**Background**

Rescue teams, survey camps and island clinics need supplies where no road leads. They want an electric cargo drone with six arms (a hexacopter) that arrives in a van and flies from a patch of open ground. We are a small firm and build each aircraft to order for a single customer, about 60 a year. It is a premium product: dependability and low mass come before price, but tooling must still pay at this volume.

**Goals**

- Carry 25 kg, case included. The customers' transport case is 620 × 450 × 230 mm, with ribs and a rim that stand out up to 8 mm and side latches that stand out 14 mm.
- Hover for 0.3 h with the full load, drawing no more than 10.3 kW from a 52 V supply, for which the customers have chargers.
- Stay in the air with the full load when one motor fails, long enough to land.
- Give the pilot a camera picture steadied about three axes, from straight down to 25° above level and 140° to each side.
- Let one person load the case, change the batteries and fold or spread the aircraft without tools, and without lifting it.
- Keep an arm spread in hover even if someone forgets to lock it.

**Constraints**

- Spread: at most 2.8 m across the blade tips.
- Folded: a floor space of 1.1 × 1.1 m and a height of 1.8 m, standing on its own feet.
- Take-off mass: at most 75 kg.
- The cargo must stay in place when a hard stop pushes it forward with 280 N.
- It works outdoors in light rain and dust, and lands on unpaved ground.

**Design reasoning**

**Weight, thrust and a dead motor**

I budget 38.5 kg with batteries and the 3.35 kg empty case, so 60 kg with full payload. I size for 66 kg, to leave room for growth: 66 × 9.81 = 647 N, or 108 N an arm. Gusts and braking need about 1.8 times that, 195 N an arm.

| Option | Propellers | One motor dead |
|---|---|---|
| One rotor an arm | up to 0.87 m within the 2.8 m span, 3.6 m² of disc | That arm has no lift and its opposite must stop; four arms carry 162 N each |
| Two stacked rotors an arm | 0.71 m, 2.4 m² of disc | That arm still gives about 97 N; with its opposite matched, the other four carry 113 N each |

The single rotor hovers on less power, but it loses on the dead motor. With stacked rotors the axes stand 900 mm from the centre and the tips span 2.51 m. Neighbouring arms are 55° apart at the sides, which leaves 121 mm between tips. At nose and tail they are 70° apart.

**Arms that fold up**

The hinge pivots are 618 mm above the ground. The front and side rotors sit 600 mm out and their pods reach 56 mm further, so a lowered arm would hit the ground. The arms therefore swing up 98° and lean on a horn of the root block.

Full thrust puts 195 × 0.6 = 117 N m on the hinge. A plain locking pin needs clearance, and 0.1 mm at 41 mm from the pivot becomes 1.5 mm at the rotor. I use an eccentric shaft with a quarter-turn lever. It draws the arm's hook against a rubber buffer and stops 6° past centre, so load keeps it shut.

The lock carries 117 / 0.0411 = 2.85 kN, plus 0.67 kN from the buffer. The hook bears only on two lands beside the cheeks, so bending is 1.76 kN × 9.05 mm = 15.9 N m. On 32 mm³ that is 500 MPa, half the yield of aged 17-4PH. A spring plunger is the second lock, and also holds the arm folded.

Each front arm has a brace with one thumb screw. The lock is sized without its help.

**Axes: need against supply**

| Axis | Needs | Has |
|---|---|---|
| Rotor | 2.05 N m in hover (estimate), × 1.8 = 3.7 at full thrust | 2.4 rated, 3.8 peak; direct drive, two 6901 bearings |
| Blade fold | friction only; spin pulls the blade straight | O-ring, about 0.35 N m |
| Camera pan | 0.5 kg × 0.06² × 16 rad/s² = 0.03 N m | 0.1 N m |
| Camera roll | 0.35 kg × 0.05² × 16 = 0.014 N m | 0.05 N m |
| Camera tilt | 0.2 kg × 0.045² × 16 = 0.006 N m | 0.05 N m |

Hover at an estimated 3,400 rpm takes 12 × 2.05 × 356 rad/s = 8.8 kW at the shafts, or 10.3 kW at 85% efficiency.

**Case forward, batteries aft**

Lifting a case in from below would mean raising the aircraft. It slides in from the front instead, on two runners between the legs, against a rear stop, and two cam straps hold it. Its ribs pass 26 mm under the battery deck.

Two 40 Ah packs hold 2 × 40 × 52 = 4,160 Wh. At 84 mm high they do not fit the 56 mm hub, and a taller hub would add mass. They lie on a deck below it and slide out to the rear past a gate with two thumb screws. The rangefinder hangs under this deck and looks straight down, 40 mm behind the rack. Beside the camera it would stand 22° to 39° above level, in the picture to one side. The case's centre is 120 mm ahead of the aircraft's centre and the packs' 180 mm behind: 25 × 120 against 14 × 180 kg mm nearly cancels.

**Hub, legs and skin**

Two plates 56 mm apart take each arm's moment as push and pull, about 2.2 kN. Dowels in the root blocks carry it. Walls and a foam seal close the hub, with drains just inside the cable ways.

Four carbon legs splay 17° to skids 744 mm apart. They stand 370 mm ahead of the aircraft's centre and 130 mm behind it, so at 66 kg a rear leg carries about 647 × 370 / 500 / 2 = 239 N. It sees 239 N × sin 17° × 486 mm = 34 N m, or 150 MPa, without counting the rack's help.

**Pieces and processes at 60 aircraft a year**

| Pieces | Material | Process and what it asks |
|---|---|---|
| Hub plates | 7075 | laser; dowel holes reamed, the second one a slot |
| Walls, skirts, battery deck, gimbal plate, pan arm | 5052 | laser, bent where needed with inner radius equal to thickness |
| Root block, hub yoke | 7075 | milled; bores from few set-ups |
| Arm socket, motor mount, leg fittings | 6061 | milled; rounded inside corners |
| Rails, beams, rack bars | 6061 tube | sawn and drilled; sleeves at most through-bolts |
| Posts, motor bases, bell caps | 6061 | turned |
| Lock shaft | 17-4PH | turned, aged, ground |
| Motor shaft | 420 stainless | turned, hardened, ground |
| Blades (720 a year of each hand), pod halves (720) | PA6-GF30 | injection moulded; one pod mould serves both halves |
| Nose, roll yoke, camera ball, case guides | PA12 | powder printed; no tool at 60 a year |
| Canopy | ASA | pressure formed; one tool, drafted rim |
| Feet | EPDM | moulded |

Bought: carbon tubes, stators and magnet cans, speed controllers, packs, gimbal motors, camera, avionics, plungers, bearings, case and straps.

**Leads through a moving hinge**

Each arm takes two supply pairs and a throttle lead through rubber-lined ways, 32 × 20 mm clear. A bow of slack in the hub pays out the 42 mm that folding takes. Each motor has its own controller, 60 A fuse and throttle line, so a failed controller or fuse stops only one rotor. The two throttle lines share the arm's lead, so a cut there stops both. Full thrust draws about 10.3 × 1.8^1.5 = 25 kW, or 480 A, for seconds. Late in a flight, at 3.2 V a cell, the 14 cells in series give only 45 V and the draw becomes 25,000 / 45 = 556 A. A 500 A switch could trip there, and all twelve rotors would stop. The main switch is therefore rated for 600 A and each pack's fuse for 300 A, which adds an estimated 70 g and some cost. That is only 8% above an estimated draw, so full thrust must still be measured on nearly empty packs.

**Assembly and service**

Root blocks, standoffs and power parts go on the bottom plate, then walls, rails, battery deck and top plate. Legs and rack follow. Arms are built on the bench, hung on their pins and given their propellers; then come nose, camera, canopy, batteries and case. An arm comes off with its pivot pin, once the pin's two screws are out and the arm's supply and throttle plugs are drawn. Four screws free the canopy, and the power board lifts out through a window in the top plate.

**Check against the brief**

| Target | Verdict |
|---|---|
| 25 kg in the given case | To be tested: the case fits, and the motors should give about 1,170 N for 647 N of weight |
| 0.3 h at 10.3 kW, 52 V | Missed by calculation, and to be tested: the motors alone are calculated at exactly 10.3 kW, using 74% of the packs, and the electronics add about 0.03 kW. That is just over the limit, so mass or rotor losses must come down before release |
| One motor dead | To be tested: its partner runs near peak torque, so the pilot must land at once. That torque makes (3.7 / 2.4)² = 2.4 times the rated heat in its windings; how long they stand it must be worked out against the time a landing takes |
| Camera angles | Missed: the axes reach 90° down, 30° up and 160° each side, but legs, rack and case hide part of the view to the side, to the rear and straight down, where the picture is clear only to 4° behind its middle. Above level, arms, pods and rotors stand in the picture too: the front rotors from 2° to 22° up, about 63° to each side, and a longer nose doesn't clear them. Before release a longer nose must carry the camera forward, within the 1.10 − 0.97 = 0.13 m that the folded length leaves. With all of it the lens would be 156 mm ahead of the rack's front lug and 360 mm above it, which clears about 23°; the nose's new shape, and a lens whose picture fits that angle, must still be worked out |
| One person, no tools | Met: levers, plungers, thumb screws, cam straps |
| Arm stays spread with lock open | To be tested: in hover the plunger would carry 108 × 0.6 / 0.0223 = 2.9 kN |
| Spread 2.8 m | Met: 2.51 m |
| Folded 1.1 × 1.1 × 1.8 m | Met as drawn: about 0.78 × 0.97 × 1.58 m, blades turned along the arms; the length must be measured again once the camera sits further forward |
| Take-off 75 kg | Met at 66 kg, to be confirmed on the scales |
| 280 N forward | To be tested: each rack strut sees only 155 N, but the straps' grip decides |
| Rain and dust | To be tested: the motors are open, with varnished windings only |
| Cost | Not costed: whether the moulds and the canopy tool pay at 60 aircraft a year must be worked out before they are ordered |

The model doesn't have the longer nose yet: the camera is still in its old place.

Weak spots I accept:

- The pieces add up to an estimated 44 kg with packs and empty case, which uses nearly all the growth allowance. Aluminium plates are part of that.
- Range is short, an estimated 25 km, and relies on packs of about 300 Wh/kg.
- Without the case, the packs pull the balance up to 60 mm aft.
- The braces add two screws to every folding.
- Hard landings, also on unpaved ground, are still to be tried. This one stays open: the rear legs' load at touchdown must be worked out first.

To the buyer: can you accept arms, rotors, legs, rack and case in part of the side and rear picture, if the pilot turns the aircraft to look past them?

design.py (build123d, millimetres) builds the pieces and their assembly, and ends with product, the parts list, where each made piece names the folder of its shop programs. Its other words: bodies: what moves as one, the first standing still; joins: how the copies of a body hold; joints: a tree, each at 0 in the pose drawn; stops: copies that meet at the end of a range; cables: drawn only; order: each copy with the way it comes from, and how far; show: about six seconds of the product at work; carries: the load of its use; yearly: how many are made in a year; spec: the ratings, loads, sizes and flows of such a product; drives: what moves each axis; tools: tool points with their payload; balances: it walks, flies, swims or balances. Part 1 of 4:

FILE: design.py
"""Coaxial hexacopter cargo drone: six folding arms, twelve rotors, a 25 kg case in a rack, a three-axis ball camera."""

import functools
import math

from build123d import *


BASE = (Align.CENTER, Align.CENTER, Align.MIN)
TOP = (Align.CENTER, Align.CENTER, Align.MAX)
CLEAR = {2.5: 2.9, 3: 3.4, 4: 4.5, 5: 5.5, 6: 6.6}  # ISO 273 clearance holes
PITCH = {2: 0.4, 2.5: 0.45, 3: 0.5, 4: 0.7, 5: 0.8, 6: 1.0, 10: 1.0}  # M10 is the fine thread
LEAD_IN = 0.5
EDGE_BREAK = 0.3  # milled on the cut edges of hub plates, battery deck and open tube ends, which are too large to tumble


def sin(a):
    return math.sin(math.radians(a))


def cos(a):
    return math.cos(math.radians(a))


def polar(angle, r, t=0):
    """The point r along and t to the left of a direction."""
    return (r * cos(angle) - t * sin(angle), r * sin(angle) + t * cos(angle))


def ring(r, count, start=0):
    return [polar(start + 360 * k / count, r) for k in range(count)]


def both(points):
    """The points and their mirror images across the centre line."""
    return [(s * x, y) for x, y in points for s in (1, -1)]


def closed(half):
    """A symmetric outline from its right half."""
    return [*half, *[(-x, y) for x, y in reversed(half)]]


# ---- Layout
HUB_Z, HUB_GAP, PLATE_T, FLOOR_T = 596, 56, 2, 1.5
FLOOR_Z, ROOF_Z = HUB_Z - HUB_GAP / 2, HUB_Z + HUB_GAP / 2  # inner faces of the two hub plates
UNDER_Z, OVER_Z = FLOOR_Z - FLOOR_T, ROOF_Z + PLATE_T
ARM_SPREAD, DIHEDRAL = 55, 4
HINGE_R, REAR_HINGE_R = 300, 385
ARM_REACH = 848  # hinge radius and arm length together, up to the pod's neck
ARMS = {"right": (0, HINGE_R), "rear right": (ARM_SPREAD, REAR_HINGE_R), "rear left": (180 - ARM_SPREAD, REAR_HINGE_R),
        "left": (180, HINGE_R), "front left": (180 + ARM_SPREAD, HINGE_R), "front right": (360 - ARM_SPREAD, HINGE_R)}

# ---- Arm hinge; x runs outward from the pivot
TUBE_D, TUBE_WALL, TUBE_BORE, TUBE_HOLE = 40, 2, 40.2, 4.1  # short screws in close holes clock the tube and end flush with its bore
CABLE_WAY, LINER_T, LINER_L = (36, 24, 8), 2, 7.8  # width, height, corner radius; lined with rubber
PIVOT_Z, PIVOT_D, PIVOT_L, KNUCKLE_R = 22, 8, 65, 8
FOLD, HORN_TOP, STOP_GAP = 98, 42, 0.05  # a folded arm leans 9 degrees past centre, on the root block's horn
BUFFER, BUFFER_L, BUFFER_Z, BUFFER_GROOVE = 5, 38, -17.5, (45, 7, 4.2)  # squeezed 0.7 by the locked heel, with about 700 N; groove: length, width, depth
BUSH_D, BUSH_L, BUSH_FLANGE_D, BUSH_FLANGE_T, BUSH_GRIP = 10, 9.5, 15, 1, 0.04
LOCK_AT, LOCK_D, LOCK_PLAY, LOCK_TURN, HOOK_R, HOOK_D = (6, -22), 12, 0.05, 90, 43.6, 12.3
CAM_D, CAM_THROW, CAM_SHUT, CAM_CONTACT = 10, 0.95, 160, 166  # the lock's eccentric stops 6 degrees past centre, so thrust and buffer hold it shut
CAM_LAND, CAM_RELIEF, CAM_RAMP, WAIST_R = 8, 0.2, 2, 1  # the hook bears only on a land beside each cheek, and the waist ends in radii
CAM_AT = polar(CAM_SHUT, CAM_THROW)
HOOK_AT = tuple(a + b - c for a, b, c in zip(LOCK_AT, CAM_AT, polar(CAM_CONTACT, (HOOK_D - CAM_D) / 2)))
LOCK_HEAD_D, LOCK_HEAD_T, LOCK_SEAT_D, LOCK_SEAT_FLAT = 20, 2.5, 9, 3.2
LOCK_SPRING, WAVE_BITE = (12.4, 19, 0.3, 1.2), 0.1  # wave spring: bore, outside, thickness, room
LEVER_L, LEVER_W, LEVER_T, LEVER_HUB_R, STOP_R = 48, 8, 4, 9, 11.5
DOWEL_D, DOWEL_L, DOWEL_HOLE, DOWEL_SEAT = 4, 8, 3.97, 4.03  # pressed into the root block, and a slip fit in the hub plates
STOP_ANGLE = LOCK_TURN + math.degrees(math.asin((LEVER_W + DOWEL_D) / 2 / STOP_R))
STOP_AT = tuple(a + b for a, b in zip(LOCK_AT, polar(STOP_ANGLE, STOP_R)))
ROOT_W, ROOT_BACK, ROOT_FACE, ROOT_WALL, ROOT_SIDE, ROOT_SLOT = 66, -80, -8.5, 8, 8, 50.2
HEEL = ROOT_FACE + 0.1
# A spring plunger drops into the socket's side when the arm is spread, as a second lock, and behind its heel when it is folded
CATCH_D, CATCH_HOLE, CATCH_DEPTH, CATCH_STROKE, CATCH_THREAD, CATCH_ANGLE, CATCH_BOSS_R = 6, 6.6, 6, 6, 10, -23, 10
CATCH_R = (HEEL - CATCH_D / 2 - 0.1) / cos(CATCH_ANGLE - FOLD)
CATCH_AT = (CATCH_R * cos(CATCH_ANGLE), PIVOT_Z + CATCH_R * sin(CATCH_ANGLE))
CHEEK_END, CHEEK_TOP, CHEEK_BOTTOM = 17, 30.5, -32
ROOT_SCREWS, ROOF_SCREWS = ([(x, y) for x in (outer, -74) for y in (29, -29)] for outer in (-14, -34))  # below, above
ROOT_DOWELS, ROOT_DRAIN, DRAIN_D = [(-52, y) for _, y in ROOT_SCREWS[:2]], -24, 4
DOWEL_SLOT = 6  # in each hub plate a block's second dowel lies in a slot that points at the first, so their distance may scatter
ROOT_POCKET = (-44, 48, 42, 8.5, 6.8)  # a recess: middle, length, height, corner radius, depth
BOX, BOX_CHAMFER, BOX_KEEL = 48, 7, 13.5  # section of the socket and of the tip clamp; the lower corners are cut further
SOCKET_END, SOCKET_FLOOR, SOCKET_STEP, SOCKET_SCREW = 92, 24, 32, 52
SOCKET_POCKET, KNUCKLE_POCKET, SOCKET_BOSS_D = (55, 46, 27, 3.5, 2), (8, 24, 26, 4.5, 4), 12
SOCKET_SLOT = (38, 54, 6, 2)  # middle, length, width, depth
SOCKET_GROOVES, GROOVE_W, GROOVE_DEPTH = (83, 87.5), 1.5, 1

# ---- Pod; origin on the rotor axis, midway between the motors
NECK, CLAMP_L, CLAMP_FLOOR, CLAMP_STEP = -52, 60, 4, -4
CLAMP_SCREWS, CLAMP_GROOVE, CLAMP_WAY_D = (-22, -48), -55.5, 33  # screws: in both sides, on top
CLAMP_POCKET, CLAMP_UNDERSIDE = (-32, 12, 10, 2.5, 2), (-29, 44, 17, 4.5, 2)
DECK_Z, DECK_T, DECK_W, DECK_START, DECK_END, DECK_STEP, DECK_HOLE, WEB_T, BAY_R = 36, 5, 38, -35, 24, -44, 20, 3, 8
ESC_X, ESC_SIZE, ESC_EAR_Z, ESC_EAR_T = 5, (54, 16, 40), 25, 2
POD_R, POD_SIDES, POD_WALL, POD_BAND, POD_PANEL = 54, 12, 1.3, 28, 2.5
POD_ROWS = [(POD_BAND, POD_R), (40.5, 44), (42.5, 36)]  # height, radius over the flats
POD_SCREWS = [(-39, 20), (-39, -20)]
POD_VENTS, POD_VENT_W = [(-33, 24), (-41, 24), (6, 46), (14, 46), (22, 46)], 3  # place, height; the motors draw their air in here, over the speed controllers

# ---- Motor; z runs from the pod's deck toward the propeller
MOTOR_D, FLANGE_T, PILOT_D, PILOT_H = 76, 2, 28, 1.5
MOTOR_SCREWS, MOTOR_SCREW_SEAT = ring(17.5, 4, 45), 4  # four M4 on a 35 circle
BASE_POCKET, BASE_RIB = (13.5, 21.7), 1.6  # radii of the four pockets round the screws
BASE_VENTS, BASE_VENT_D = ring(31, 12, 120)[:-1], 11.5
PHASE_HOLES, PHASE_HOLE_D = [(x, 30) for x in (-6, 0, 6)], 4.5
STATOR_D, STATOR_BORE, STATOR_Z, STACK, SLOTS, POLES, SHOULDER_D, BASE_H = 69, 46, 9, 24, 36, 42, 49, 33
BEARING_6901, BEARING_685 = (12, 15.8, 24, 6), (5, 6.9, 11, 5)  # bore, inner ring, outside, width
BEARING_Z, BEARING_BORE, BEARING_GRIP, RACE = (-1.9, BASE_H - BEARING_6901[3]), 21, 0.012, (2, 0.5)
BEARING_SPRING = (20, 23.6, 0.25, 1)  # the inner bearing is shut in by the deck; the outer one slides, and a wave spring preloads both
SHAFT_D, SHAFT_HEAD_D, SHAFT_HEAD_T, SHAFT_END, SHAFT_HOLLOW = 12.01, 15.5, 2, 40.5, (8.5, 26)  # 12 m5, for the bearings
CAN_Z, CAN_T, AIR_GAP, CAN_VENTS = (8, 42), 1.2, 0.5, 14
CAP_D, CAP_TOP, CAP_UNDER, CAP_FLOOR, CAP_RIM_D, CAP_HUB_Z, CAP_EDGE = 82, 48, 40, 42.2, 70, 38, 2.5
CAP_VENTS, CAP_VENT_D = ring(25, 8), 15
CAP_SCREWS, CAP_THREAD = ring(37, 6, 15), 3.7  # balancing screws in the rim
PROP_SCREWS, PROP_BOSS_D, PROP_SPIGOT_D, PROP_SPIGOT_H = ring(11, 4, 45), 28, 14, 2  # four M3 on a 22 circle

# ---- Propeller, 710 across
YOKE_POST, YOKE_POST_D, YOKE_T, YOKE_L, BLADE_PIVOT = 11, 27.5, 4, 82, 28
BLADE_T, BLADE_EYE_R, BLADE_DRAFT, PROP_PLATE_T, PROP_SLOT = 8, 14, 1, 3, (42, 12)
BLADE_BUSH, THRUST_WASHER = (10, 12), (14, 26, 1.5)  # the eye runs on a bronze bush between two hard washers, with 0.1 of end play
BLADE_PIN_D, BLADE_STEP_D, BLADE_STEP_H = BLADE_BUSH[0] - 0.03, THRUST_WASHER[0] - 0.2, THRUST_WASHER[2] - 0.2
FRICTION_T, FRICTION_GAP = 2, THRUST_WASHER[2] + 0.1  # an O-ring inside one washer holds each blade with 0.35 N m, so that spinning pulls it straight
BLADE_PIN_H = THRUST_WASHER[2] + BLADE_T + FRICTION_GAP
YOKE_TOP = CAP_TOP + YOKE_POST + YOKE_T
BLADE_Z = YOKE_TOP + THRUST_WASHER[2] + BLADE_T / 2
NECK_T, EYE_GROOVE, EYE_WEB = 4.2, (8.4, 11.8), 3.2  # under the washers the eye is cored out to an H
NECK_RIB = [(10, 4), (27, 4), (46, 1.5)]  # along the neck, half height; two ribs carry the pull past the balancing screw
BLADE_SCREW, BLADE_BOSS_D, RIB_Y, RIB_T = 21, 5.5, 6.5, 2
BLADE_FOLD = 130  # until the blade meets the heads of the hub screws
# distance from the pivot, leading edge, trailing edge, pitch, thickness, thickness at the edges, camber
BLADE_ROWS = [(0, 13, -13, 0, NECK_T, NECK_T, 0), (25, 11, -11, 0, NECK_T, NECK_T, 0), (66, 21, -39, 19, 4.4, 1.2, 2.4), (130, 19, -31, 14, 4, 1, 2),
              (230, 15, -20, 10, 3, 1, 1.4), (327, 11, -10, 7, 1.9, 1, 0.7)]
UPPER_SENSE = (1, 1, -1, -1, 1, -1)  # of each arm's upper rotor, 1 anticlockwise; the lower one turns against it
PARKED = {"right": ((88, 2, -2), (145, 40, -40)), "rear right": ((147, 0, 0), (165, 28, -28)), "rear left": ((33, 0, 0), (18, -22, 22)),
          "left": ((95, -3, 3), (42, -46, 46)), "front left": ((146, 4, -4), (62, 0, 0)), "front right": ((42, -10, 10), (30, -17, 17))}

# ---- Landing gear and rack
BAR, BEAM, BAR_WALL, THIN_WALL, SPACER_H = 20, 25, 1.5, 1, 5
SLEEVE_D, SLEEVE_HOLE, HEAD_HOLE = 8, 8.2, 10.2  # sleeves keep the bolts from crushing the tubes; heads that the case slides over lie inside them
RAIL_X, RAIL_SCREW_Y = polar(-ARM_SPREAD, HINGE_R + ROOT_SCREWS[1][0], ROOT_SCREWS[1][1])  # a rail shares a front root block's screw
RAIL_Y, RAIL_UNDER = (-383, 270), UNDER_Z - SPACER_H - BAR
LEG_Y, BEAM_HALF, BEAM_Z = (-370, 130), 200, RAIL_UNDER - BEAM / 2
LEG_X, LEG_SPLAY, LEG_D, SKID_D, SKID_Y, FOOT_D, FOOT_L, FOOT_BORE_L = 215, 17, 16, 20, (-468, 380), 32, 50, 38
LEG_SPAN = (BEAM_Z - FOOT_D / 2) / cos(LEG_SPLAY)  # from the beam's axis to the skid's
FITTING_T, FITTING_W, SOCKET_PLAY, LEG_START, LEG_SOCKET, LEG_BOLT = 21.6, 26, 0.1, 14, 50, 32
ELBOW_BOLTS, ELBOW_TONGUE, ELBOW_HOLLOW = (188, 166), 57, (18, 42)
COLLAR_AT, COLLAR_H, HANGER_L, LINK_W, LINK_T, WASHER_T = 195, 24, 209, 10, 3, 0.8


def on_leg(s):
    return (LEG_X + s * sin(LEG_SPLAY), BEAM_Z - s * cos(LEG_SPLAY))


BEARER_BOLT = (on_leg(COLLAR_AT)[0], on_leg(COLLAR_AT)[1] - HANGER_L)
STAY_L = math.dist(BEARER_BOLT, on_leg(LEG_SPAN - LEG_BOLT))
BEARER_HALF, BEARER_Z = 282, BEARER_BOLT[1]
RACK_X, RACK_Y, RACK_Z = 250, (-445, 205), BEARER_Z + BAR
KEY, KEY_L, KEY_SCREW, KEY_HOLLOW = BAR - 2 * THIN_WALL - 0.2, 32, 24, 14
LUG, LUG_EYE = (26, 14, 24), 8
RUNNER_X = 180  # the case slides in on two runners, level with the rack's front bar
GUIDE_R, GUIDE_H, GUIDE_WALL, GUIDE_FLOOR = 21, 18, 2, 4  # four guides steer it and a fifth stops it
# A diagonal strut on each side, from the front bearer to the rear leg, holds the rack fore and aft
STRUT, STRUT_KNEE, STRUT_GAP, STRUT_SCREW, STRUT_SPIGOT, STRUT_THREAD = 12, 16, 6, 18, 26, 11.5
STRUT_RUN = LEG_Y[1] - LEG_Y[0] - FITTING_T - 2 * LINK_T - 2 * STRUT_KNEE
STRUT_L, STRUT_SLOPE = math.hypot(STRUT_RUN, HANGER_L), math.degrees(math.atan2(HANGER_L, STRUT_RUN))

# ---- Braces of the front arms; raised to run 28 mm clear of the lower rotors' coned blades
BRACE_W, BRACE_H, BRACE_L, EYE_W, EYE_T, EYE_L, EYE_SCREWS, BRACE_GAP = 25, 12, 460, 22.8, 9.8, 50, (26, 42), 16
SEAT_L, SEAT_W, SEAT_H, SEAT_SLOT, SEAT_LEAD_IN, THUMB_L, THUMB_HOLE = 14, 35, 35, EYE_W + 0.2, 4, 35, 5.2
BRACE_Z = BEAM_Z + BEAM / 2 + SEAT_H + EYE_T / 2
BRACE_R, BRACE_SIDE = polar(ARM_SPREAD, ELBOW_BOLTS[0], LEG_Y[0])
BRACKET_T, BRACKET_W = 3, 28

# ---- Case and straps
CASE_W, CASE_L, CASE_H, CASE_WALL, CASE_R, CASE_EDGE, CASE_TAPER = 450, 620, 230, 2.5, 40, 20, 7
CASE_SPLIT, CASE_RIM, CASE_RIM_Z, CASE_RIB = 146, 8, (124, 158), (13, 5)
CASE_Y, CASE_Z = sum(RACK_Y) / 2, RACK_Z + BAR / 2
END_RIBS, SIDE_RIBS, LATCH_Y = (-160, -84, -32, 32, 84, 160), (-232, -166, -100, -34, 34, 100, 166, 232), (-199, 0, 199)
STRAP_X, STRAP_W, STRAP_T, BUCKLE_Z, STRAP_TAIL, LID_SEAM_X = 121, 38, 1.5, 128, 24, 186

# ---- Batteries
PACK, PACK_X, PACK_Y, PACK_STRAP_Y, PACK_STRAP_W = (128, 366, 84), 69.5, 180, 300, 25
POST_D, POST_L, POST_Y, TRAY_T, TRAY_HALF, TRAY_LIP = 10, 115, (50, 255), 2, 148, 16
TRAY_Z, TRAY_WINDOWS = RAIL_UNDER - POST_L, ((22, 32), (88, 64), (193, 106), (309, 90))
CENTRE_POST, CENTRE_POST_L, PACK_GUIDE = (0, LEG_Y[1]), POST_L - BEAM, (0, 345)  # the packs slide in between the posts
PACK_PAD = (110, 20, 8)  # under the rear beam; it holds a pack down and leaves it 6 mm to swell
GATE, GATE_SCREW, GATE_PAD, CLINCH_HOLE = (140, 41), (52, -10), (130, 16, 6), 5.4

# ---- Hub
WALL_T, REAR_WALL_T, WALL_AT, WALL_TAB, FLOOR_EAR, ROOF_EAR, NOSE_EDGE = 1, 1.5, (-76, ROOT_W / 2), 20, -10, -28, -246
CANOPY_POST, STANDOFF_D = (178, 66), 8
STANDOFFS = [*both([CANOPY_POST, (RAIL_X, -70), (92, 245), (202, 150), (105, 68)]), (0, 252), (0, -52)]  # close enough that the top plate does not buckle
NOSE_POSTS = both([(62, -233)])
SEAL_T, SEAL_LAP, SEAL_FRONT = 12, 9, 12  # foam between the top plate and the canopy's rim
BUS_R, BUS_TAB, BUS_T, BUS_POSTS, BUS_GAP = 42, (58, 22), 1.5, ring(28, 3, 90), 16
BUS_Z = (FLOOR_Z + BUS_GAP, FLOOR_Z + 2 * BUS_GAP + BUS_T)
ARM_FUSE, ARM_FUSE_R, ARM_FUSE_SCREW, ARM_FUSE_THREAD = (56, 30, BUS_GAP), 40, 10, 7.5  # screwed between the tabs of the two bus plates
SWITCH_Y, SWITCH_SIZE, SWITCH_SCREW = 168, (80, 48, 44), 30
TAP_FUSES, TAP_FUSE = both([(14, SWITCH_Y)]), (12, 36, 10)
INLET_X, INLET_SIZE, INLET_KEY, INLET_DEPTH, INLET_PIN, INLET_SCREW, PANEL_SWITCH_X = 41, (40, 18), 5, 16, 10, 27, 112
BOARD, BOARD_Y, BOARD_Z, BOARD_HOLES = (130, 84, 1.6), -152, UNDER_Z + 10, both([(60, 37), (60, -37)])
RAILS = ("radio 1", "avionics A", "avionics B", "camera", "radio 2")
BOARD_PLUGS = {"battery A": (-58, 20), "battery B": (-58, 2), "stop loop": (-42, -37), "main switch": (-28, -37), "upper throttles": (8, 36), "lower throttles": (-8, 36),
               **{name: (57, 24 - 12 * k) for k, name in enumerate(RAILS)},
               **{f"{name} throttles": (x, 36) for name, x in zip(("front right", "right", "rear right", "rear left", "left", "front left"), (45, 34, 23, -23, -34, -45))}}
DAMPER_D, DAMPER_H, PILOT_DAMPERS, PILOT_SIZE = 12, 10, both([(40, 40), (40, -40)]), (46, 70, 24)
RADIO_AT, RADIO_SIZE, RADIO_SCREW, GNSS_AT = (90, -92), (48, 72, 22), 28, (62, 64)
TOP_WINDOWS = [((0, 0), 56, 56), ((0, BOARD_Y), BOARD[0] + 8, BOARD[1] + 8), ((0, 176), 152, 136), ((0, 78), 84, 44),
               *[(p, 104, 108) for p in both([(137, 150)])], *[(p, 124, 76) for p in both([(126, 2)])], *[(p, 40, 56) for p in both([(134, -114)])]]

# ---- Canopy: corners of the right half, from the nose back
RIM_Z, SPLIT_Z, HEM_Z, RIM_DRAFT, CANOPY_T, SEAM_W, SEAM_DEPTH = 640, 635, 625, 2, 1.9, 1.5, 0.45
CORNERS = {
    "a0": (58, -545, RIM_Z), "a1": (84, -495, RIM_Z), "a2": (122, -252, RIM_Z), "a3": (189, -203, RIM_Z), "a4": (252, -96, RIM_Z), "a5": (256, 48, RIM_Z),
    "a6": (226, 140, RIM_Z), "a7": (234, 260, RIM_Z), "a8": (163, 309, RIM_Z),
    "b0": (46, -527, 658), "b1": (98, -249, 658), "b2": (164, -178, 660), "b3": (160, -13, 662), "b4": (152, 240, 660), "b5": (100, 288, 656),
    "c0": (35, -480, 673), "c1": (56, -270, 715), "c2": (95, -142, 723), "c3": (90, -62, 728), "c4": (96, 135, 719), "c5": (96, 185, 709),
    "d0": (98, -219, 675), "d1": (134, -160, 684)}
RIM = ["a0", "a1", "a2", "a3", "a4", "a5", "a6", "a7", "a8"]
SPINE = ["a0", "b0", "c0", "c1", "c2", "c3", "c4", "c5", "b5", "a8"]
FACETS = ["a0 a1 b0", "b0 a1 a2 b1", "b0 b1 c0", "c0 b1 d0 c1", "c1 d0 d1 c2", "b1 b2 d1 d0", "b1 a2 a3 b2", "c2 d1 b3 c3", "d1 b2 b3", "c3 b3 b4 c4", "c4 b4 c5",
          "c5 b4 b5", "b5 b4 a8", "b2 a3 a4", "b2 a4 a5 b3", "b3 a5 a6", "b3 a6 b4", "b4 a6 a7", "b4 a7 a8"]
PLAN = {name: corner[:2] for name, corner in CORNERS.items()}
PANEL_LINES = [
    [(0, -270), (54, -270)], [(0, -62), (88, -62)], [(166, -9), (250, 44)], [(0, -478), (33, -478)], [(0, 133), (93, 133)], [(55, -264), (46, -66)], [(50, -508), (76, -380)], [(50, -392), (71, -402)],
    [(100, 128), (128, 104), (126, 20), (146, -8)], [(186, -104), (232, -90), (232, 8), (184, -16), (186, -104)], [(166, 128), (218, 140)],
    [(62, -254), (106, -198)], [(77, -374), (92, -262)], [(96, -50), (152, -6)]]
PAD_X, PAD_W, PAD_H, PAD_DRAFT, PAD_PROFILE = 56, 42, 12, 55, [(-42, 725), (-14, 733), (92, 727), (130, 718)]
CANOPY_SPACER, CANOPY_HOLE, CANOPY_SLEEVE, NOSE_BOSS_Z, CUSHION_T, CUSHION_FREE, LOWER_Z = 18, 5, 4.8, 654, 2, 2.5, SPLIT_Z - 0.4
FASTENERS = [((51, -445), NOSE_BOSS_Z + CUSHION_T + CANOPY_T), (CANOPY_POST, OVER_Z + CANOPY_SPACER + CUSHION_T + CANOPY_T)]  # place, floor of the dimple
SKIRT_LINE, SKIRT_T, SKIRT_RELIEF, SKIRT_EDGE = [PLAN["a3"], PLAN["a4"], (253.5, -35)], 1.5, 2, 7
SKIRT_Z, SKIRT_H = UNDER_Z - SKIRT_T, LOWER_Z - UNDER_Z + SKIRT_T
RECESS, RECESS_DRAFT, RECESS_R = (12, 22), 30, 1.5
NOSE_T, NOSE_FLOOR, NOSE_BACK, NOSE_SEAM = 1.6, 586, PLAN["a2"][1], -488
NOSE_PROFILE = [(-545, LOWER_Z), (-545, 596), (-535, NOSE_FLOOR), (-420, NOSE_FLOOR), (-275, UNDER_Z), (NOSE_BACK, UNDER_Z), (NOSE_BACK, LOWER_Z)]
SENSOR_X, SENSOR_Z, SENSOR_D, SENSOR_L = 38, 615, 16, 14
COMPASS = (30, 22, 8)  # inside the tip of the nose, half a metre from the motor current

# ---- Camera gimbal; origin in the middle of the ball
BALL_Y, BALL_R, BALL_HALF, BALL_T, LENS_D, LENS_Y, WINDOW_D, WINDOW_T = -478, 45, 28, 2.5, 46, -49, 34, 2
GIMBAL_DAMPERS = both([(32, 22), (32, -22)])
GIMBAL_PLATE = [(42, -32), (42, 32)]
RANGEFINDER_AT, RANGEFINDER = (0, 255), (22, 40, 26)  # under the battery deck, behind rack and case and out of the picture
PAN_MOTOR, ROLL_MOTOR, TILT_MOTOR = (40, 14, 12), (35, 14, 11), (28, 12, 9)  # diameter, height, screw radius
GIMBAL_RANGE, GIMBAL_OVERRUN, PEG_D = {"pan": [-160, 160], "roll": [-40, 40], "tilt": [-90, 30]}, 5, 2  # a peg and a groove in each motor stop it just outside its range
PAN_ARM_T, PAN_ARM_W, PAN_DROP, YOKE_BACK, YOKE_WALL, YOKE_H, CHEEK_X = 3, 36, 54, 53, 5, 30, 29
CHEEK_R = 33.5  # the rim of each cheek ends in a land, as a knife edge would not sinter
PAN_ARM_Y = YOKE_BACK + YOKE_WALL + ROLL_MOTOR[1]
GIMBAL_PLATE_Z = NOSE_FLOOR - DAMPER_H - PLATE_T
BALL_Z = GIMBAL_PLATE_Z - PAN_MOTOR[1] - PAN_DROP
CAMERA, CAMERA_BACK, CAMERA_SCREW, COVER_D, COVER_T = (26, 34, 28), 24, 8, 62, 6.5
CONTROLLER_Y, CONTROLLER, GIMBAL_WAY, GLUE_PLAY = -440, (56, 32, 12), 12, 0.15


# ---- Features that many pieces share

def side(y):
    """The plane at y, sketched in x and z; it faces -y."""
    return Plane.XZ.offset(-y)


def bores(plane, spots, d, depth, mode=Mode.SUBTRACT):
    """Round holes (or bosses) that run from a plane against its normal."""
    with Locations(*[plane.location * Pos(*p) for p in spots]):
        Cylinder(d / 2, depth, align=TOP, mode=mode)


def tapped(plane, spots, d, depth):
    """Blind threads, with the tap drill three pitches deeper."""
    bores(plane, spots, d, depth)
    bores(plane, spots, d - PITCH[d], depth + 3 * PITCH[d])


def lead_in(plane, spots, d, size=LEAD_IN):
    with Locations(*[plane.location * Pos(*p) for p in spots]):
        Cone(d / 2 - size, d / 2 + size, 2 * size, align=TOP, mode=Mode.SUBTRACT)


def under(z):
    """The plane at height z that faces down, with x as it is and y reversed."""
    return Plane((0, 0, z), (1, 0, 0), (0, 0, -1))


def behind(y):
    """The plane at y that faces +y, with x as it is and z reversed."""
    return Plane((0, y, 0), (1, 0, 0), (0, 1, 0))


def reverse(spots):
    return [(a, -b) for a, b in spots]


def outline(plane, points, fillets=()):
    """A polygon sketch; fillets: (corner, radius)."""
    area = sum(a[0] * b[1] - a[1] * b[0] for a, b in zip(points, [*points[1:], points[0]]))
    with BuildSketch(plane) as sketch:
        Polygon(*(points if area > 0 else points[::-1]), align=None)
        for corner, radius in fillets:
            fillet(sketch.vertices().sort_by_distance((*corner, 0))[0], radius)
    return sketch.sketch


def turned(profile, fillets=()):
    revolve(outline(Plane.XZ, profile, fillets), Axis.Z)


def box_section(inset=0):
    """The arm's box section, sketched across and upward."""
    half, top, keel = BOX / 2 - inset, *[BOX / 2 - cut - inset * (math.sqrt(2) - 1) for cut in (BOX_CHAMFER, BOX_KEEL)]
    return closed([(keel, -half), (half, -keel), (half, top), (top, half)])


def box_rim(plane, length, inset=0):
    """Cuts away all round the box section, from a plane against its normal."""
    with BuildSketch(plane) as rim:
        Rectangle(BOX + 2, BOX + 2)
        Polygon(*box_section(inset), align=None, mode=Mode.SUBTRACT)
    extrude(rim.sketch, -length, mode=Mode.SUBTRACT)


def thread(d, a, b, male=False):
    return {"male": male, "d": d, "pitch": PITCH[d], "from": list(a), "to": list(b)}


# ---- Frames of an arm

def hinge_frame(arm):
    angle, radius = ARMS[arm]
    return Rot(0, 0, angle) * Pos(radius, 0, HUB_Z)


def tube_frame(arm):
    return hinge_frame(arm) * Pos(0, 0, PIVOT_Z) * Rot(0, -DIHEDRAL, 0) * Pos(0, 0, -PIVOT_Z)


CLAMP = Pos(NECK, 0, 0) * Rot(0, -DIHEDRAL, 0)  # the tube's end, seen from the pod


def pod_frame(arm):
    return tube_frame(arm) * Pos(ARM_REACH - ARMS[arm][1], 0, 0) * CLAMP.inverse()


def level(x, z):
    """A point of the root block, seen from the socket."""
    a, b = polar(-DIHEDRAL, x, z - PIVOT_Z)
    return (a, b + PIVOT_Z)


def on_clamp(x, z):
    a, b = polar(DIHEDRAL, x, z)
    return (a + NECK, b)


# ---- Rotor

def base_outside():
    return [(PILOT_D / 2 - LEAD_IN, -PILOT_H), (PILOT_D / 2, LEAD_IN - PILOT_H), (PILOT_D / 2, 0), (MOTOR_D / 2, 0), (MOTOR_D / 2, FLANGE_T), (SHOULDER_D / 2, FLANGE_T),
            (SHOULDER_D / 2, STATOR_Z), (STATOR_BORE / 2 - 0.03, STATOR_Z), (STATOR_BORE / 2 - 0.03, BASE_H - LEAD_IN), (STATOR_BORE / 2 - 0.03 - LEAD_IN, BASE_H)]


def base_inside():
    """Seats for two 6901 bearings: H7 above, N7 below."""
    slip, seat = (BEARING_6901[2] + BEARING_GRIP) / 2, (BEARING_6901[2] - BEARING_GRIP) / 2
    high, low = BEARING_Z[1] - BEARING_SPRING[3], BEARING_Z[0] + BEARING_6901[3]
    return [(slip + 0.3, BASE_H), (slip, BASE_H - 0.3), (slip, high), (BEARING_BORE / 2, high), (BEARING_BORE / 2, low), (seat, low), (seat, 0.3 - PILOT_H), (seat + 0.3, -PILOT_H)]


def base_pockets():
    with BuildSketch(Plane.XY.offset(MOTOR_SCREW_SEAT)) as pockets:
        Circle(BASE_POCKET[1])
        Circle(BASE_POCKET[0], mode=Mode.SUBTRACT)
        for angle in (0, 90):
            Rectangle(MOTOR_D, BASE_RIB, rotation=angle, mode=Mode.SUBTRACT)
        fillet(pockets.vertices(), 3.5)
    return pockets.sketch


def make_motor_base():
    with BuildPart() as base:
        turned(base_outside() + base_inside())
        bores(Plane.XY.offset(BASE_H), MOTOR_SCREWS, CLEAR[4], BASE_H + PILOT_H)
        extrude(base_pockets(), BASE_H, mode=Mode.SUBTRACT)
        bores(Plane.XY.offset(FLANGE_T), BASE_VENTS, BASE_VENT_D, FLANGE_T)
        bores(Plane.XY.offset(FLANGE_T), PHASE_HOLES, PHASE_HOLE_D, FLANGE_T)
    return base.part


def make_lead_grommet():
    """Lines the three lead holes; its flange lies on the base at z = 0."""
    with BuildPart() as grommet:
        with BuildSketch():
            with Locations(PHASE_HOLES[1]):
                SlotCenterToCenter(math.dist(PHASE_HOLES[0], PHASE_HOLES[2]), PHASE_HOLE_D + 2)
        extrude(amount=1)
        bores(Plane.XY, PHASE_HOLES, PHASE_HOLE_D + 0.2, FLANGE_T + 0.5, Mode.ADD)
        bores(Plane.XY.offset(1), PHASE_HOLES, PHASE_HOLE_D - 1.4, FLANGE_T + 2)
    return grommet.part


def make_stator():
    """Wound and varnished lamination stack."""
    with BuildPart() as stator:
        with BuildSketch(Plane.XY.offset(STATOR_Z)):
            Circle(STATOR_D / 2)
            Circle(STATOR_BORE / 2, mode=Mode.SUBTRACT)
            with PolarLocations(STATOR_D / 2 - 3, SLOTS, 180 / SLOTS):
                Rectangle(9, 1.2, mode=Mode.SUBTRACT)
        extrude(amount=STACK)
        with BuildSketch(Plane.XY.offset(STATOR_Z - 3)):
            with PolarLocations(STATOR_D / 2 - 4.5, SLOTS):
                Rectangle(5.5, 3.4)
        extrude(amount=STACK + 6)
    return stator.part


def make_magnet_can():
    """Steel flux ring with its magnets, turned grooves and a row of vents."""
    inside = MOTOR_D / 2 - CAN_T
    with BuildPart() as can:
        with BuildSketch(Plane.XZ):
            with Locations((inside, CAN_Z[0])):
                Rectangle(CAN_T, CAN_Z[1] - CAN_Z[0], align=Align.MIN)
            with Locations(*[(MOTOR_D / 2, CAN_Z[0] + z) for z in (5, 10, 27)]):
                Rectangle(0.8, 1.2, mode=Mode.SUBTRACT)
        revolve(axis=Axis.Z)
        with Locations((0, 0, CAN_Z[0] + 2.4)), PolarLocations(inside, CAN_VENTS, 180 / POLES):
            Cylinder(1, 4 * CAN_T, rotation=(0, 90, 0), mode=Mode.SUBTRACT)
        with BuildSketch(Plane.XY.offset(STATOR_Z)):
            with PolarLocations(STATOR_D / 2 + AIR_GAP, POLES):
                Rectangle(inside + 0.1 - STATOR_D / 2 - AIR_GAP, 4.2, align=(Align.MIN, Align.CENTER))
        extrude(amount=STACK)
    return can.part


def shaft_outside():
    foot = BEARING_Z[0] - SHAFT_HEAD_T
    return [(SHAFT_HEAD_D / 2, foot), (SHAFT_HEAD_D / 2, BEARING_Z[0]), (SHAFT_D / 2, BEARING_Z[0]), (SHAFT_D / 2, SHAFT_END - LEAD_IN), (SHAFT_D / 2 - LEAD_IN, SHAFT_END)]


SHAFT_THREAD = 14


def make_motor_shaft():
    with BuildPart() as shaft:
        turned([(0, BEARING_Z[0] - SHAFT_HEAD_T), *shaft_outside(), (0, SHAFT_END)])
        bores(Plane.XY.offset(SHAFT_END), [(0, 0)], 6, SHAFT_THREAD)
        bores(Plane.XY.offset(SHAFT_END), [(0, 0)], 5, SHAFT_END)
        bores(under(BEARING_Z[0] - SHAFT_HEAD_T), [(0, 0)], *SHAFT_HOLLOW)
    return shaft.part


SPACER_D, SPACER_BORE, SPACER_L = 15, 12.2, BEARING_Z[1] - BEARING_Z[0] - BEARING_6901[3]


def make_bearing_spacer():
    with BuildPart() as spacer:
        Cylinder(SPACER_D / 2, SPACER_L, align=BASE)
        Cylinder(SPACER_BORE / 2, SPACER_L, align=BASE, mode=Mode.SUBTRACT)
    return spacer.part


CAP_SPIGOT_D, CAP_BORE, CAP_BORE_END = MOTOR_D - 2 * CAN_T - 0.06, 12.05, SHAFT_END + 0.5


def cap_underside():
    return [(SHAFT_HEAD_D / 2, BASE_H), (SHAFT_HEAD_D / 2, CAP_HUB_Z), (PROP_BOSS_D / 2, CAP_HUB_Z), (PROP_BOSS_D / 2, CAP_UNDER), (CAP_SPIGOT_D / 2 - 0.3, CAP_UNDER),
            (CAP_SPIGOT_D / 2, CAP_UNDER + 0.3), (CAP_SPIGOT_D / 2, CAN_Z[1]), (CAP_D / 2, CAN_Z[1])]


def cap_spigot():
    r, top = PROP_SPIGOT_D / 2 - 0.02, CAP_TOP + PROP_SPIGOT_H
    return [(r, CAP_TOP), (r, top - 0.3), (r - 0.3, top)]


def make_bell_cap():
    top = CAP_TOP + PROP_SPIGOT_H
    with BuildPart() as cap:
        turned([(0, BASE_H), *cap_underside(), (CAP_D / 2, CAP_TOP), *cap_spigot(), (0, top)], [((CAP_D / 2, CAP_TOP), CAP_EDGE)])
        lead_in(under(BASE_H), [(0, 0)], CAP_BORE, 0.3)
        with BuildSketch(Plane.XY.offset(CAP_FLOOR)):
            Circle(CAP_RIM_D / 2)
            Circle(PROP_BOSS_D / 2, mode=Mode.SUBTRACT)
        extrude(amount=CAP_TOP - CAP_FLOOR, mode=Mode.SUBTRACT)
        bores(under(BASE_H), [(0, 0)], CAP_BORE, CAP_BORE_END - BASE_H)
        bores(Plane.XY.offset(top), [(0, 0)], CLEAR[6], top - BASE_H)
        bores(Plane.XY.offset(CAP_TOP), PROP_SCREWS, 3, CAP_TOP - CAP_HUB_Z)
        bores(Plane.XY.offset(CAP_FLOOR), CAP_VENTS, CAP_VENT_D, CAP_FLOOR - CAP_UNDER)
        tapped(Plane.XY.offset(CAP_TOP), CAP_SCREWS, 2, CAP_THREAD)
    return cap.part


BLADE_PIVOTS = both([(BLADE_PIVOT, 0)])


def yoke_plate():
    with BuildSketch(Plane.XY.offset(YOKE_POST)) as plate:
        SlotOverall(YOKE_L, PROP_BOSS_D)
    return plate.sketch


def make_hub_yoke():
    height = YOKE_POST + YOKE_T
    with BuildPart() as yoke:
        Cylinder(YOKE_POST_D / 2, YOKE_POST, align=BASE)
        extrude(yoke_plate(), YOKE_T)
        pins = Plane.XY.offset(height + BLADE_PIN_H)
        bores(pins, BLADE_PIVOTS, BLADE_PIN_D, BLADE_PIN_H, Mode.ADD)
        bores(Plane.XY.offset(height + BLADE_STEP_H), BLADE_PIVOTS, BLADE_STEP_D, BLADE_STEP_H, Mode.ADD)
        bores(pins, BLADE_PIVOTS, 5, BLADE_PIN_H + YOKE_T)
        bores(Plane.XY.offset(height), [(0, 0)], PROP_SPIGOT_D, height)
        bores(Plane.XY.offset(height), PROP_SCREWS, CLEAR[3], height)
        lead_in(under(0), [(0, 0)], PROP_SPIGOT_D, 0.3)
    return yoke.part


def make_hub_plate():
    with BuildPart() as plate:
        with BuildSketch():
            SlotOverall(YOKE_L, PROP_BOSS_D - 2)
            SlotOverall(*PROP_SLOT, mode=Mode.SUBTRACT)
        extrude(amount=PROP_PLATE_T)
        bores(Plane.XY.offset(PROP_PLATE_T), BLADE_PIVOTS, CLEAR[5], PROP_PLATE_T)
    return plate.part


def blade_line(row, face):
    """Points from the leading to the trailing edge: face 1 the back of the blade, -1 its pressure side, 0 the camber line."""
    x, lead, trail, pitch, thick, edge, camber = row
    points = []
    for share, full in ((0, 0), (0.12, 0.7), (0.35, 1), (0.68, 0.65), (1, 0)):
        y = lead + share * (trail - lead)
        points.append((x, y, y * sin(pitch) / cos(pitch) + camber * 4 * share * (1 - share) + face * (edge + full * (thick - edge)) / 2))
    return points


def blade_section(row):
    back, front = blade_line(row, 1), blade_line(row, -1)[::-1]
    with BuildLine() as section:
        Spline(*back)
        Line(back[-1], front[0])
        Spline(*front)
        Line(front[-1], back[0])
    return Face(section.wire())


@functools.cache
def make_blade_ccw(neck_hole=2.5):
    top = Plane.XY.offset(BLADE_T / 2)
    with BuildPart() as blade:
        loft([blade_section(row) for row in BLADE_ROWS], ruled=True)
        with BuildSketch():
            Circle(BLADE_EYE_R)
        extrude(amount=BLADE_T / 2, both=True, taper=BLADE_DRAFT)
        for y in (RIB_Y, -RIB_Y):
            extrude(outline(side(y), [*NECK_RIB, *reverse(NECK_RIB)[::-1]]), RIB_T / 2, both=True)
        for plane in (top, under(-BLADE_T / 2)):
            with BuildSketch(plane):
                Circle(EYE_GROOVE[1])
                Circle(EYE_GROOVE[0], mode=Mode.SUBTRACT)
            extrude(amount=(EYE_WEB - BLADE_T) / 2, mode=Mode.SUBTRACT)
        bores(top, [(BLADE_SCREW, 0)], BLADE_BOSS_D, BLADE_T / 2, Mode.ADD)
        bores(top, [(0, 0)], BLADE_BUSH[1], BLADE_T)
        bores(top, [(BLADE_SCREW, 0)], neck_hole, BLADE_T)
    return blade.part


def make_blade_cw(neck_hole=2.5):
    with BuildPart() as blade:
        add(make_blade_ccw(neck_hole))
        mirror(about=Plane.XZ, mode=Mode.REPLACE)
    return blade.part


# ---- Arm

def root_profile(boss=False):
    """boss: the cheek that carries the catch."""
    half, reach = HUB_GAP / 2, CATCH_AT[0] + CATCH_BOSS_R
    waist = (CHEEK_END, CATCH_AT[1] - 2 * CATCH_BOSS_R)
    tips = [(CHEEK_END, CHEEK_BOTTOM), *[waist, (reach, CATCH_AT[1] - 6), (reach, CATCH_AT[1] + 6)] * boss, (CHEEK_END, CHEEK_TOP)]
    chin = [(ROOT_FACE, -half), (ROOT_FACE + 10, CHEEK_BOTTOM)]
    horn = [(ROOT_FACE, CHEEK_TOP), (ROOT_FACE, HORN_TOP), (ROOT_FACE - ROOT_WALL + 1, HORN_TOP), (ROOT_FACE - ROOT_WALL - 4, half)]
    return outline(Plane.XZ, [(ROOT_BACK, -half), *chin, *tips, *horn, (ROOT_BACK, half)], [(p, 8.5) for p in (*tips, chin[0], horn[0], horn[3])] + [(horn[2], 3)])


ROOT_THREAD = 10
PIN_SCREWS = [(0, y) for _, y in ROOT_SCREWS[:2]]


def root_hollow():
    """Open toward the hub."""
    with BuildSketch() as hollow:
        with Locations((ROOT_FACE - ROOT_WALL, 0)):
            RectangleRounded(-ROOT_BACK + 10, ROOT_W - 2 * ROOT_SIDE, 8.5, align=(Align.MAX, Align.CENTER))
    return hollow.sketch


def recess(plane, middle, length, height, radius):
    with BuildSketch(plane) as sketch:
        with Locations((middle, 0)):
            RectangleRounded(length, height, radius)
    return sketch.sketch


def buffer_groove():
    with BuildSketch(Plane.YZ.offset(ROOT_FACE)) as groove:
        with Locations((0, BUFFER_Z)):
            SlotOverall(*BUFFER_GROOVE[:2])
    return groove.sketch


def cable_way(x):
    return recess(Plane.YZ.offset(x), 0, *CABLE_WAY)


def make_heel_buffer():
    with BuildPart() as strip:
        Box(BUFFER, BUFFER_L, BUFFER, align=(Align.MIN, Align.CENTER, Align.CENTER))
    return strip.part


def make_way_liner():
    """Its rounded lips take the rub of the leads."""
    with BuildPart() as liner:
        extrude(cable_way(0), LINER_L)
        with BuildSketch(Plane.YZ):
            RectangleRounded(CABLE_WAY[0] - 2 * LINER_T, CABLE_WAY[1] - 2 * LINER_T, CABLE_WAY[2] - LINER_T)
        extrude(amount=LINER_L, mode=Mode.SUBTRACT)
        fillet([edge for face in liner.faces().filter_by(Axis.X) for edge in face.inner_wires()[0].edges()], LINER_T - 0.5)
    return liner.part


def make_root_block():
    half, face, back = HUB_GAP / 2, side(-ROOT_W / 2), behind(ROOT_W / 2)
    with BuildPart() as root:
        extrude(root_profile(), ROOT_W / 2, both=True)
        extrude(root_profile(boss=True), ROOT_W / 2, dir=(0, 1, 0))
        with Locations((ROOT_FACE, 0, 0)):
            Box(HUB_GAP, ROOT_SLOT, 2 * HUB_GAP, align=(Align.MIN, Align.CENTER, Align.CENTER), mode=Mode.SUBTRACT)
        extrude(root_hollow(), HORN_TOP, both=True, mode=Mode.SUBTRACT)
        extrude(buffer_groove(), -BUFFER_GROOVE[2], mode=Mode.SUBTRACT)
        extrude(cable_way(ROOT_FACE), -2 * ROOT_WALL, mode=Mode.SUBTRACT)
        bores(face, [STOP_AT], DOWEL_HOLE, ROOT_SIDE)
        bores(back, reverse([CATCH_AT]), CATCH_THREAD, ROOT_SIDE)
        for plane in (face, back):
            extrude(recess(plane, *ROOT_POCKET[:4]), -ROOT_POCKET[4], mode=Mode.SUBTRACT)
            for (x, z), d in (((0, PIVOT_Z), PIVOT_D), (LOCK_AT, LOCK_D)):
                bores(plane, [(x, z * plane.y_dir.Z)], d, ROOT_SIDE)
                lead_in(plane, [(x, z * plane.y_dir.Z)], d, 0.3)
        for plane, screws in ((Plane.XY.offset(half), ROOF_SCREWS), (under(-half), ROOT_SCREWS)):
            tapped(plane, screws, 4, ROOT_THREAD)
            bores(plane, ROOT_DOWELS, DOWEL_HOLE, DOWEL_L)
        bores(Plane.XY.offset(CHEEK_TOP + 1), PIN_SCREWS, 4, CHEEK_TOP + 1 - PIVOT_Z)
    return root.part

def socket_profile():
    """The knuckle, the ramp that lies on the horn when folded, the heel that rests on the root block, and the hook that passes over the opened lock."""
    half, crown = BOX / 2, PIVOT_Z + KNUCKLE_R
    heel = level(HEEL, PIVOT_Z - math.sqrt(HOOK_R ** 2 - HEEL ** 2))
    hook, lock = level(2, PIVOT_Z - math.sqrt(HOOK_R ** 2 - 2 ** 2)), level(*LOCK_AT)
    lean = FOLD + DIHEDRAL - 90
    ramp = [((-ROOT_FACE - STOP_GAP - (z - PIVOT_Z) * cos(lean)) / sin(lean), z) for z in (half, crown)]
    with BuildSketch(Plane.XZ) as profile:
        with BuildLine():
            Polyline(hook, (lock[0] + 4, -half), (SOCKET_END, -half), (SOCKET_END, half), *ramp, (0, crown))
            RadiusArc((0, crown), level(-KNUCKLE_R, PIVOT_Z), -KNUCKLE_R)
            Polyline(level(-KNUCKLE_R, PIVOT_Z), level(HEEL, PIVOT_Z - KNUCKLE_R), heel)
            RadiusArc(heel, hook, -HOOK_R)
        make_face()
        fillet(profile.vertices().sort_by_distance((*ramp[0], 0))[0], 8.5)
    return profile.sketch


def socket_pocket():
    with BuildSketch() as pocket:
        add(recess(Plane.XY, *SOCKET_POCKET[:4]))
        with Locations((SOCKET_SCREW, 0)):
            Circle(SOCKET_BOSS_D / 2, mode=Mode.SUBTRACT)
    return pocket.sketch


def socket_slot():
    with BuildSketch(Plane.XY.offset(BOX / 2 - SOCKET_SLOT[3])) as slot:
        with Locations((SOCKET_SLOT[0], 0)):
            SlotOverall(*SOCKET_SLOT[1:3])
    return slot.sketch


def make_arm_socket():
    """The catch rides on the +y side of the knuckle, which therefore has no recess."""
    half, mouth = BOX / 2, Plane.YZ.offset(SOCKET_END)
    with BuildPart() as socket:
        extrude(socket_profile(), half, both=True)
        box_rim(mouth, SOCKET_END - SOCKET_STEP)
        for x in SOCKET_GROOVES:
            box_rim(Plane.YZ.offset(x + GROOVE_W), GROOVE_W, GROOVE_DEPTH)
        for plane in (side(-half), behind(half)):
            extrude(plane * socket_pocket(), -SOCKET_POCKET[4], mode=Mode.SUBTRACT)
            lead_in(plane, [(0, PIVOT_Z * plane.y_dir.Z)], BUSH_D, 0.3)
        extrude(recess(side(-half), *KNUCKLE_POCKET[:4]), -KNUCKLE_POCKET[4], mode=Mode.SUBTRACT)
        extrude(socket_slot(), KNUCKLE_R, mode=Mode.SUBTRACT)
        bores(mouth, [(0, 0)], TUBE_BORE, SOCKET_END - SOCKET_FLOOR)
        extrude(cable_way(SOCKET_FLOOR), -BOX, mode=Mode.SUBTRACT)
        lead_in(mouth, [(0, 0)], TUBE_BORE)
        bores(side(-half), [(0, PIVOT_Z)], BUSH_D, BOX)
        bores(side(-half), [level(*HOOK_AT)], HOOK_D, BOX)
        bores(side(-half), [(SOCKET_SCREW, 0)], 4, BOX)
        bores(behind(half), reverse([level(*CATCH_AT)]), CATCH_HOLE, CATCH_DEPTH)
    return socket.part


CATCH_L, CATCH_SHANK, CATCH_REACH = 14, 7.5, ROOT_W / 2 - BOX / 2 + CATCH_DEPTH - 1


def make_catch_body():
    """The fixed part of the index plunger; z = 0 is the cheek's outer face."""
    bore, room = CATCH_D / 2 + 0.05, CATCH_D / 2 + 1.1
    with BuildPart() as body:
        with BuildSketch():
            RegularPolygon(7, 6, major_radius=False)
            Circle(room, mode=Mode.SUBTRACT)
        extrude(amount=4)
        turned([(bore, -CATCH_SHANK), (CATCH_THREAD / 2, -CATCH_SHANK), (CATCH_THREAD / 2, CATCH_L), (bore, CATCH_L), (bore, CATCH_STROKE), (room, CATCH_STROKE), (room, -2), (bore, -2)])
    return body.part


def make_catch_pin():
    r, knob = CATCH_D / 2, CATCH_L + 0.1
    with BuildPart() as pin:
        turned([(0, -CATCH_REACH), (r - LEAD_IN, -CATCH_REACH), (r, LEAD_IN - CATCH_REACH), (r, -2), (r + 1, -2), (r + 1, 0), (r, 0), (r, knob), (5.5, knob), (10.5, knob + 4), (10.5, knob + 8), (0, knob + 9)],
               [((10.5, knob + 8), 2)])
    return pin.part


LOCK_NECK, LOCK_SHOULDER, LOCK_WAIST, LOCK_THREAD = -ROOT_W / 2 - LOCK_SPRING[3], ROOT_W / 2 + 0.1, BOX + 2 * WAIST_R, 8.5
LOCK_END = LOCK_SHOULDER + LEVER_T - 0.2


def lock_outside():
    r, seat = (LOCK_D - LOCK_PLAY) / 2, LOCK_SEAT_D / 2
    return [(LOCK_HEAD_D / 2, LOCK_NECK - LOCK_HEAD_T), (LOCK_HEAD_D / 2, LOCK_NECK), (r, LOCK_NECK), (r, LOCK_SHOULDER - LEAD_IN), (r - LEAD_IN, LOCK_SHOULDER),
            (seat, LOCK_SHOULDER), (seat, LOCK_END - 0.3), (seat - 0.3, LOCK_END)]


def cam_outside():
    """About the eccentric's own axis: two lands, and the relief between them."""
    r, land = CAM_D / 2, BOX / 2 - CAM_LAND
    half = [(r, LOCK_WAIST / 2), (r, land), (r - CAM_RELIEF, land - CAM_RAMP)]
    return half + reverse(half)[::-1]


def make_lock_shaft():
    """A half-round eccentric in the middle: its two lands draw the socket's hook tight, its flat side lets it pass."""
    cam = cam_outside()
    ends = (cam[-1], cam[0])
    with BuildPart() as shaft:
        turned([(0, LOCK_NECK - LOCK_HEAD_T), *lock_outside(), (0, LOCK_END)])
        waist = outline(Plane((*CAM_AT, 0), (1, 0, 0), (0, -1, 0)), cam + [(LOCK_D, z) for _, z in ends], [(p, WAIST_R) for p in ends])
        revolve(waist, Axis((*CAM_AT, 0), (0, 0, 1)), mode=Mode.SUBTRACT)
        extrude(recess(Plane.XZ, LOCK_D / 2, LOCK_D, LOCK_WAIST, WAIST_R), LOCK_D, both=True, mode=Mode.SUBTRACT)
        with Locations((LOCK_SEAT_FLAT, 0, LOCK_SHOULDER)):
            Box(LOCK_D, LOCK_D, LEVER_T, align=(Align.MIN, Align.CENTER, Align.MIN), mode=Mode.SUBTRACT)
        tapped(Plane.XY.offset(LOCK_END), [(0, 0)], 4, LOCK_THREAD)
    return shaft.part


def make_lock_lever():
    with BuildPart() as lever:
        with BuildSketch():
            Circle(LEVER_HUB_R)
            with Locations((LEVER_L / 2, 0)):
                SlotOverall(LEVER_L, LEVER_W)
            with Locations(Rot(0, 0, STOP_ANGLE) * Pos(0, DOWEL_D / 2)):  # the tail that meets the stop pin when locked
                RectangleRounded(STOP_R + 1.5, 4.5, 1, align=Align.MIN)
        extrude(amount=LEVER_T)
        with BuildSketch():
            Circle(LOCK_SEAT_D / 2 + 0.1)
            split(bisect_by=Plane.YZ.offset(LOCK_SEAT_FLAT + 0.1), keep=Keep.BOTTOM)
        extrude(amount=LEVER_T, mode=Mode.SUBTRACT)
    return lever.part


def make_arm_tube(hinge_r):
    """Roll-wrapped carbon tube, supplied cut and drilled; x as on the socket."""
    neck = ARM_REACH - hinge_r
    with BuildPart() as tube:
        with BuildSketch(Plane.YZ.offset(SOCKET_FLOOR)):
            Circle(TUBE_D / 2)
            Circle(TUBE_D / 2 - TUBE_WALL, mode=Mode.SUBTRACT)
        extrude(amount=neck + CLAMP_FLOOR - SOCKET_FLOOR)
        bores(side(-TUBE_D), [(SOCKET_SCREW, 0), (neck + CLAMP_SCREWS[0], 0)], TUBE_HOLE, 2 * TUBE_D)
        bores(Plane.XY.offset(TUBE_D), [(neck + CLAMP_SCREWS[1], 0)], TUBE_HOLE, TUBE_D)
    return tube.part


def mount_profile():
    half = BOX / 2
    throats = [on_clamp(9, -half), on_clamp(9, half)]
    return outline(Plane.XZ, [on_clamp(-CLAMP_L, -half), throats[0], (DECK_START + 3, -DECK_Z), (DECK_END, -DECK_Z), (DECK_END, DECK_Z), (DECK_START + 3, DECK_Z), throats[1], on_clamp(-CLAMP_L, half)],
                   [(throat, 8.5) for throat in throats])


def mount_bay():
    """The room for a speed controller, open at the outer end."""
    with BuildSketch() as bay:
        with Locations((DECK_START, 0)):
            RectangleRounded(DECK_END - DECK_START + 3 * BAY_R, 2 * (DECK_Z - DECK_T), BAY_R, align=(Align.MIN, Align.CENTER))
    return bay.sketch


def mount_step():
    """Inside the pod the mount is narrower than its clamp."""
    with BuildSketch() as step:
        with Locations((DECK_STEP, 0)):
            Rectangle(DECK_END - DECK_STEP + 8, 2 * DECK_Z + 16, align=(Align.MIN, Align.CENTER))
    return step.sketch


ESC_SCREWS = [(ESC_X, ESC_EAR_Z), (ESC_X, -ESC_EAR_Z)]
MOUNT_PILOT_D, MOUNT_PILOT_H, MOUNT_WAY, POD_THREAD = PILOT_D + 0.05, PILOT_H + 0.5, CLAMP_L + 24, 8


def make_motor_mount():
    half = BOX / 2
    mouth, crown, keel = Plane(CLAMP * Plane((-CLAMP_L, 0, 0), (0, -1, 0), (-1, 0, 0)).location), Plane(CLAMP * Pos(0, 0, half)), Plane(CLAMP * under(-half).location)
    with BuildPart() as mount:
        extrude(mount_profile(), half, both=True)
        box_rim(mouth, CLAMP_L + CLAMP_STEP)
        box_rim(mouth.offset(-CLAMP_L - CLAMP_GROOVE), GROOVE_W, GROOVE_DEPTH)
        for plane in (side(-half), behind(half)):
            extrude(plane * mount_bay(), WEB_T / 2 - half, mode=Mode.SUBTRACT)
            extrude(plane * mount_step(), DECK_W / 2 - half, mode=Mode.SUBTRACT)
            tapped(plane.offset(DECK_W / 2 - half), POD_SCREWS, 3, POD_THREAD)
        bores(mouth, [(0, 0)], TUBE_BORE, CLAMP_L + CLAMP_FLOOR)
        bores(mouth, [(0, 0)], CLAMP_WAY_D, MOUNT_WAY)
        lead_in(mouth, [(0, 0)], TUBE_BORE)
        for plane, pocket in ((crown, CLAMP_POCKET), (keel, CLAMP_UNDERSIDE)):
            extrude(recess(plane, *pocket[:4]), -pocket[4], mode=Mode.SUBTRACT)
        bores(crown, [(CLAMP_SCREWS[1], 0)], 4, half)
        bores(side(-half), [on_clamp(CLAMP_SCREWS[0], 0)], 4, BOX)
        bores(side(-half), ESC_SCREWS, CLEAR[3], BOX)
        for deck in (Plane.XY.offset(DECK_Z), under(-DECK_Z)):
            bores(deck, [(0, 0)], MOUNT_PILOT_D, MOUNT_PILOT_H)
            bores(deck, [(0, 0)], DECK_HOLE, DECK_T)
            bores(deck, MOTOR_SCREWS, 4, DECK_T)
    return mount.part


def pod_body(inset):
    """Twelve facets, with two corners on the parting."""
    rows = [(z - inset * down, r - inset * inward) for (z, r), down, inward in zip(POD_ROWS, (0.35, 0.9, 1.03), (1, 0.55, 0))]
    with BuildPart() as body:
        ConvexPolyhedron([(x, y, s * z) for z, r in rows for s in (1, -1) for x, y in ring(r / cos(180 / POD_SIDES), POD_SIDES)])
    return body.part


POD_SEAT, POD_WELL_D, POD_JOINT, POD_DRAFT = DECK_W / 2 + 2, 7.2, 0.1, 1
POD_FILLET = 0.7  # half the wall, in the inside corners
POD_BOSS_WALL, POD_BOSS_FILLET = 1, 0.4  # thinner than the wall, so that the facets do not sink over the screw wells
POD_GATE_Z, POD_GATE_POCKET = 4, (0.6, 6)  # the gate's vestige stands in a pocket of the other half's joint face: depth, length
POD_CORNER = POD_R / cos(180 / POD_SIDES)


def pod_panels(inset):
    """The two raised panels, or the rounded recesses behind them."""
    with BuildPart() as panel:
        with BuildSketch():
            Rectangle(27 - inset, 2 * POD_BAND - 2 - inset)
        extrude(amount=POD_PANEL, taper=50)
        if inset:
            fillet(panel.edges() - panel.edges().group_by(Axis.Z)[0], POD_FILLET)
    with BuildPart() as panels:
        with Locations(*[Rot(0, 0, angle) * Plane.YZ.offset(POD_R - 0.2 - inset).location for angle in (45, 105)]):
            add(panel.part)
    return panels.part


def pod_outside():
    """The facets, and two raised panels with rounded feet."""
    with BuildPart() as outside:
        add(pod_body(0))
        add(pod_panels(0))
        fillet(outside.edges(Select.NEW), POD_FILLET)
    return outside.part


def pod_room():
    """The hollow behind facets and panels, rounded in all its corners."""
    with BuildPart() as room:
        add(pod_body(POD_WALL))
        split(bisect_by=behind(0), keep=Keep.TOP)
        fillet([edge for edge in room.edges() if edge.center().Y > POD_JOINT and math.hypot(edge.center().X, edge.center().Y) > MOTOR_D / 2], POD_FILLET)
        add(pod_panels(POD_WALL))
    return room.part


def pod_wells(wall):
    """The drafted wells of the two screws, or their outsides."""
    with BuildPart() as wells:
        with Locations(*[side(DECK_W / 2 if wall else POD_SEAT).location * Pos(*p) for p in POD_SCREWS]):
            Cone(POD_WELL_D / 2 + wall + 40 * sin(POD_DRAFT), POD_WELL_D / 2 + wall, 40, align=TOP)
        fillet(wells.edges().group_by(Axis.Y)[0], POD_FILLET)
    return wells.part
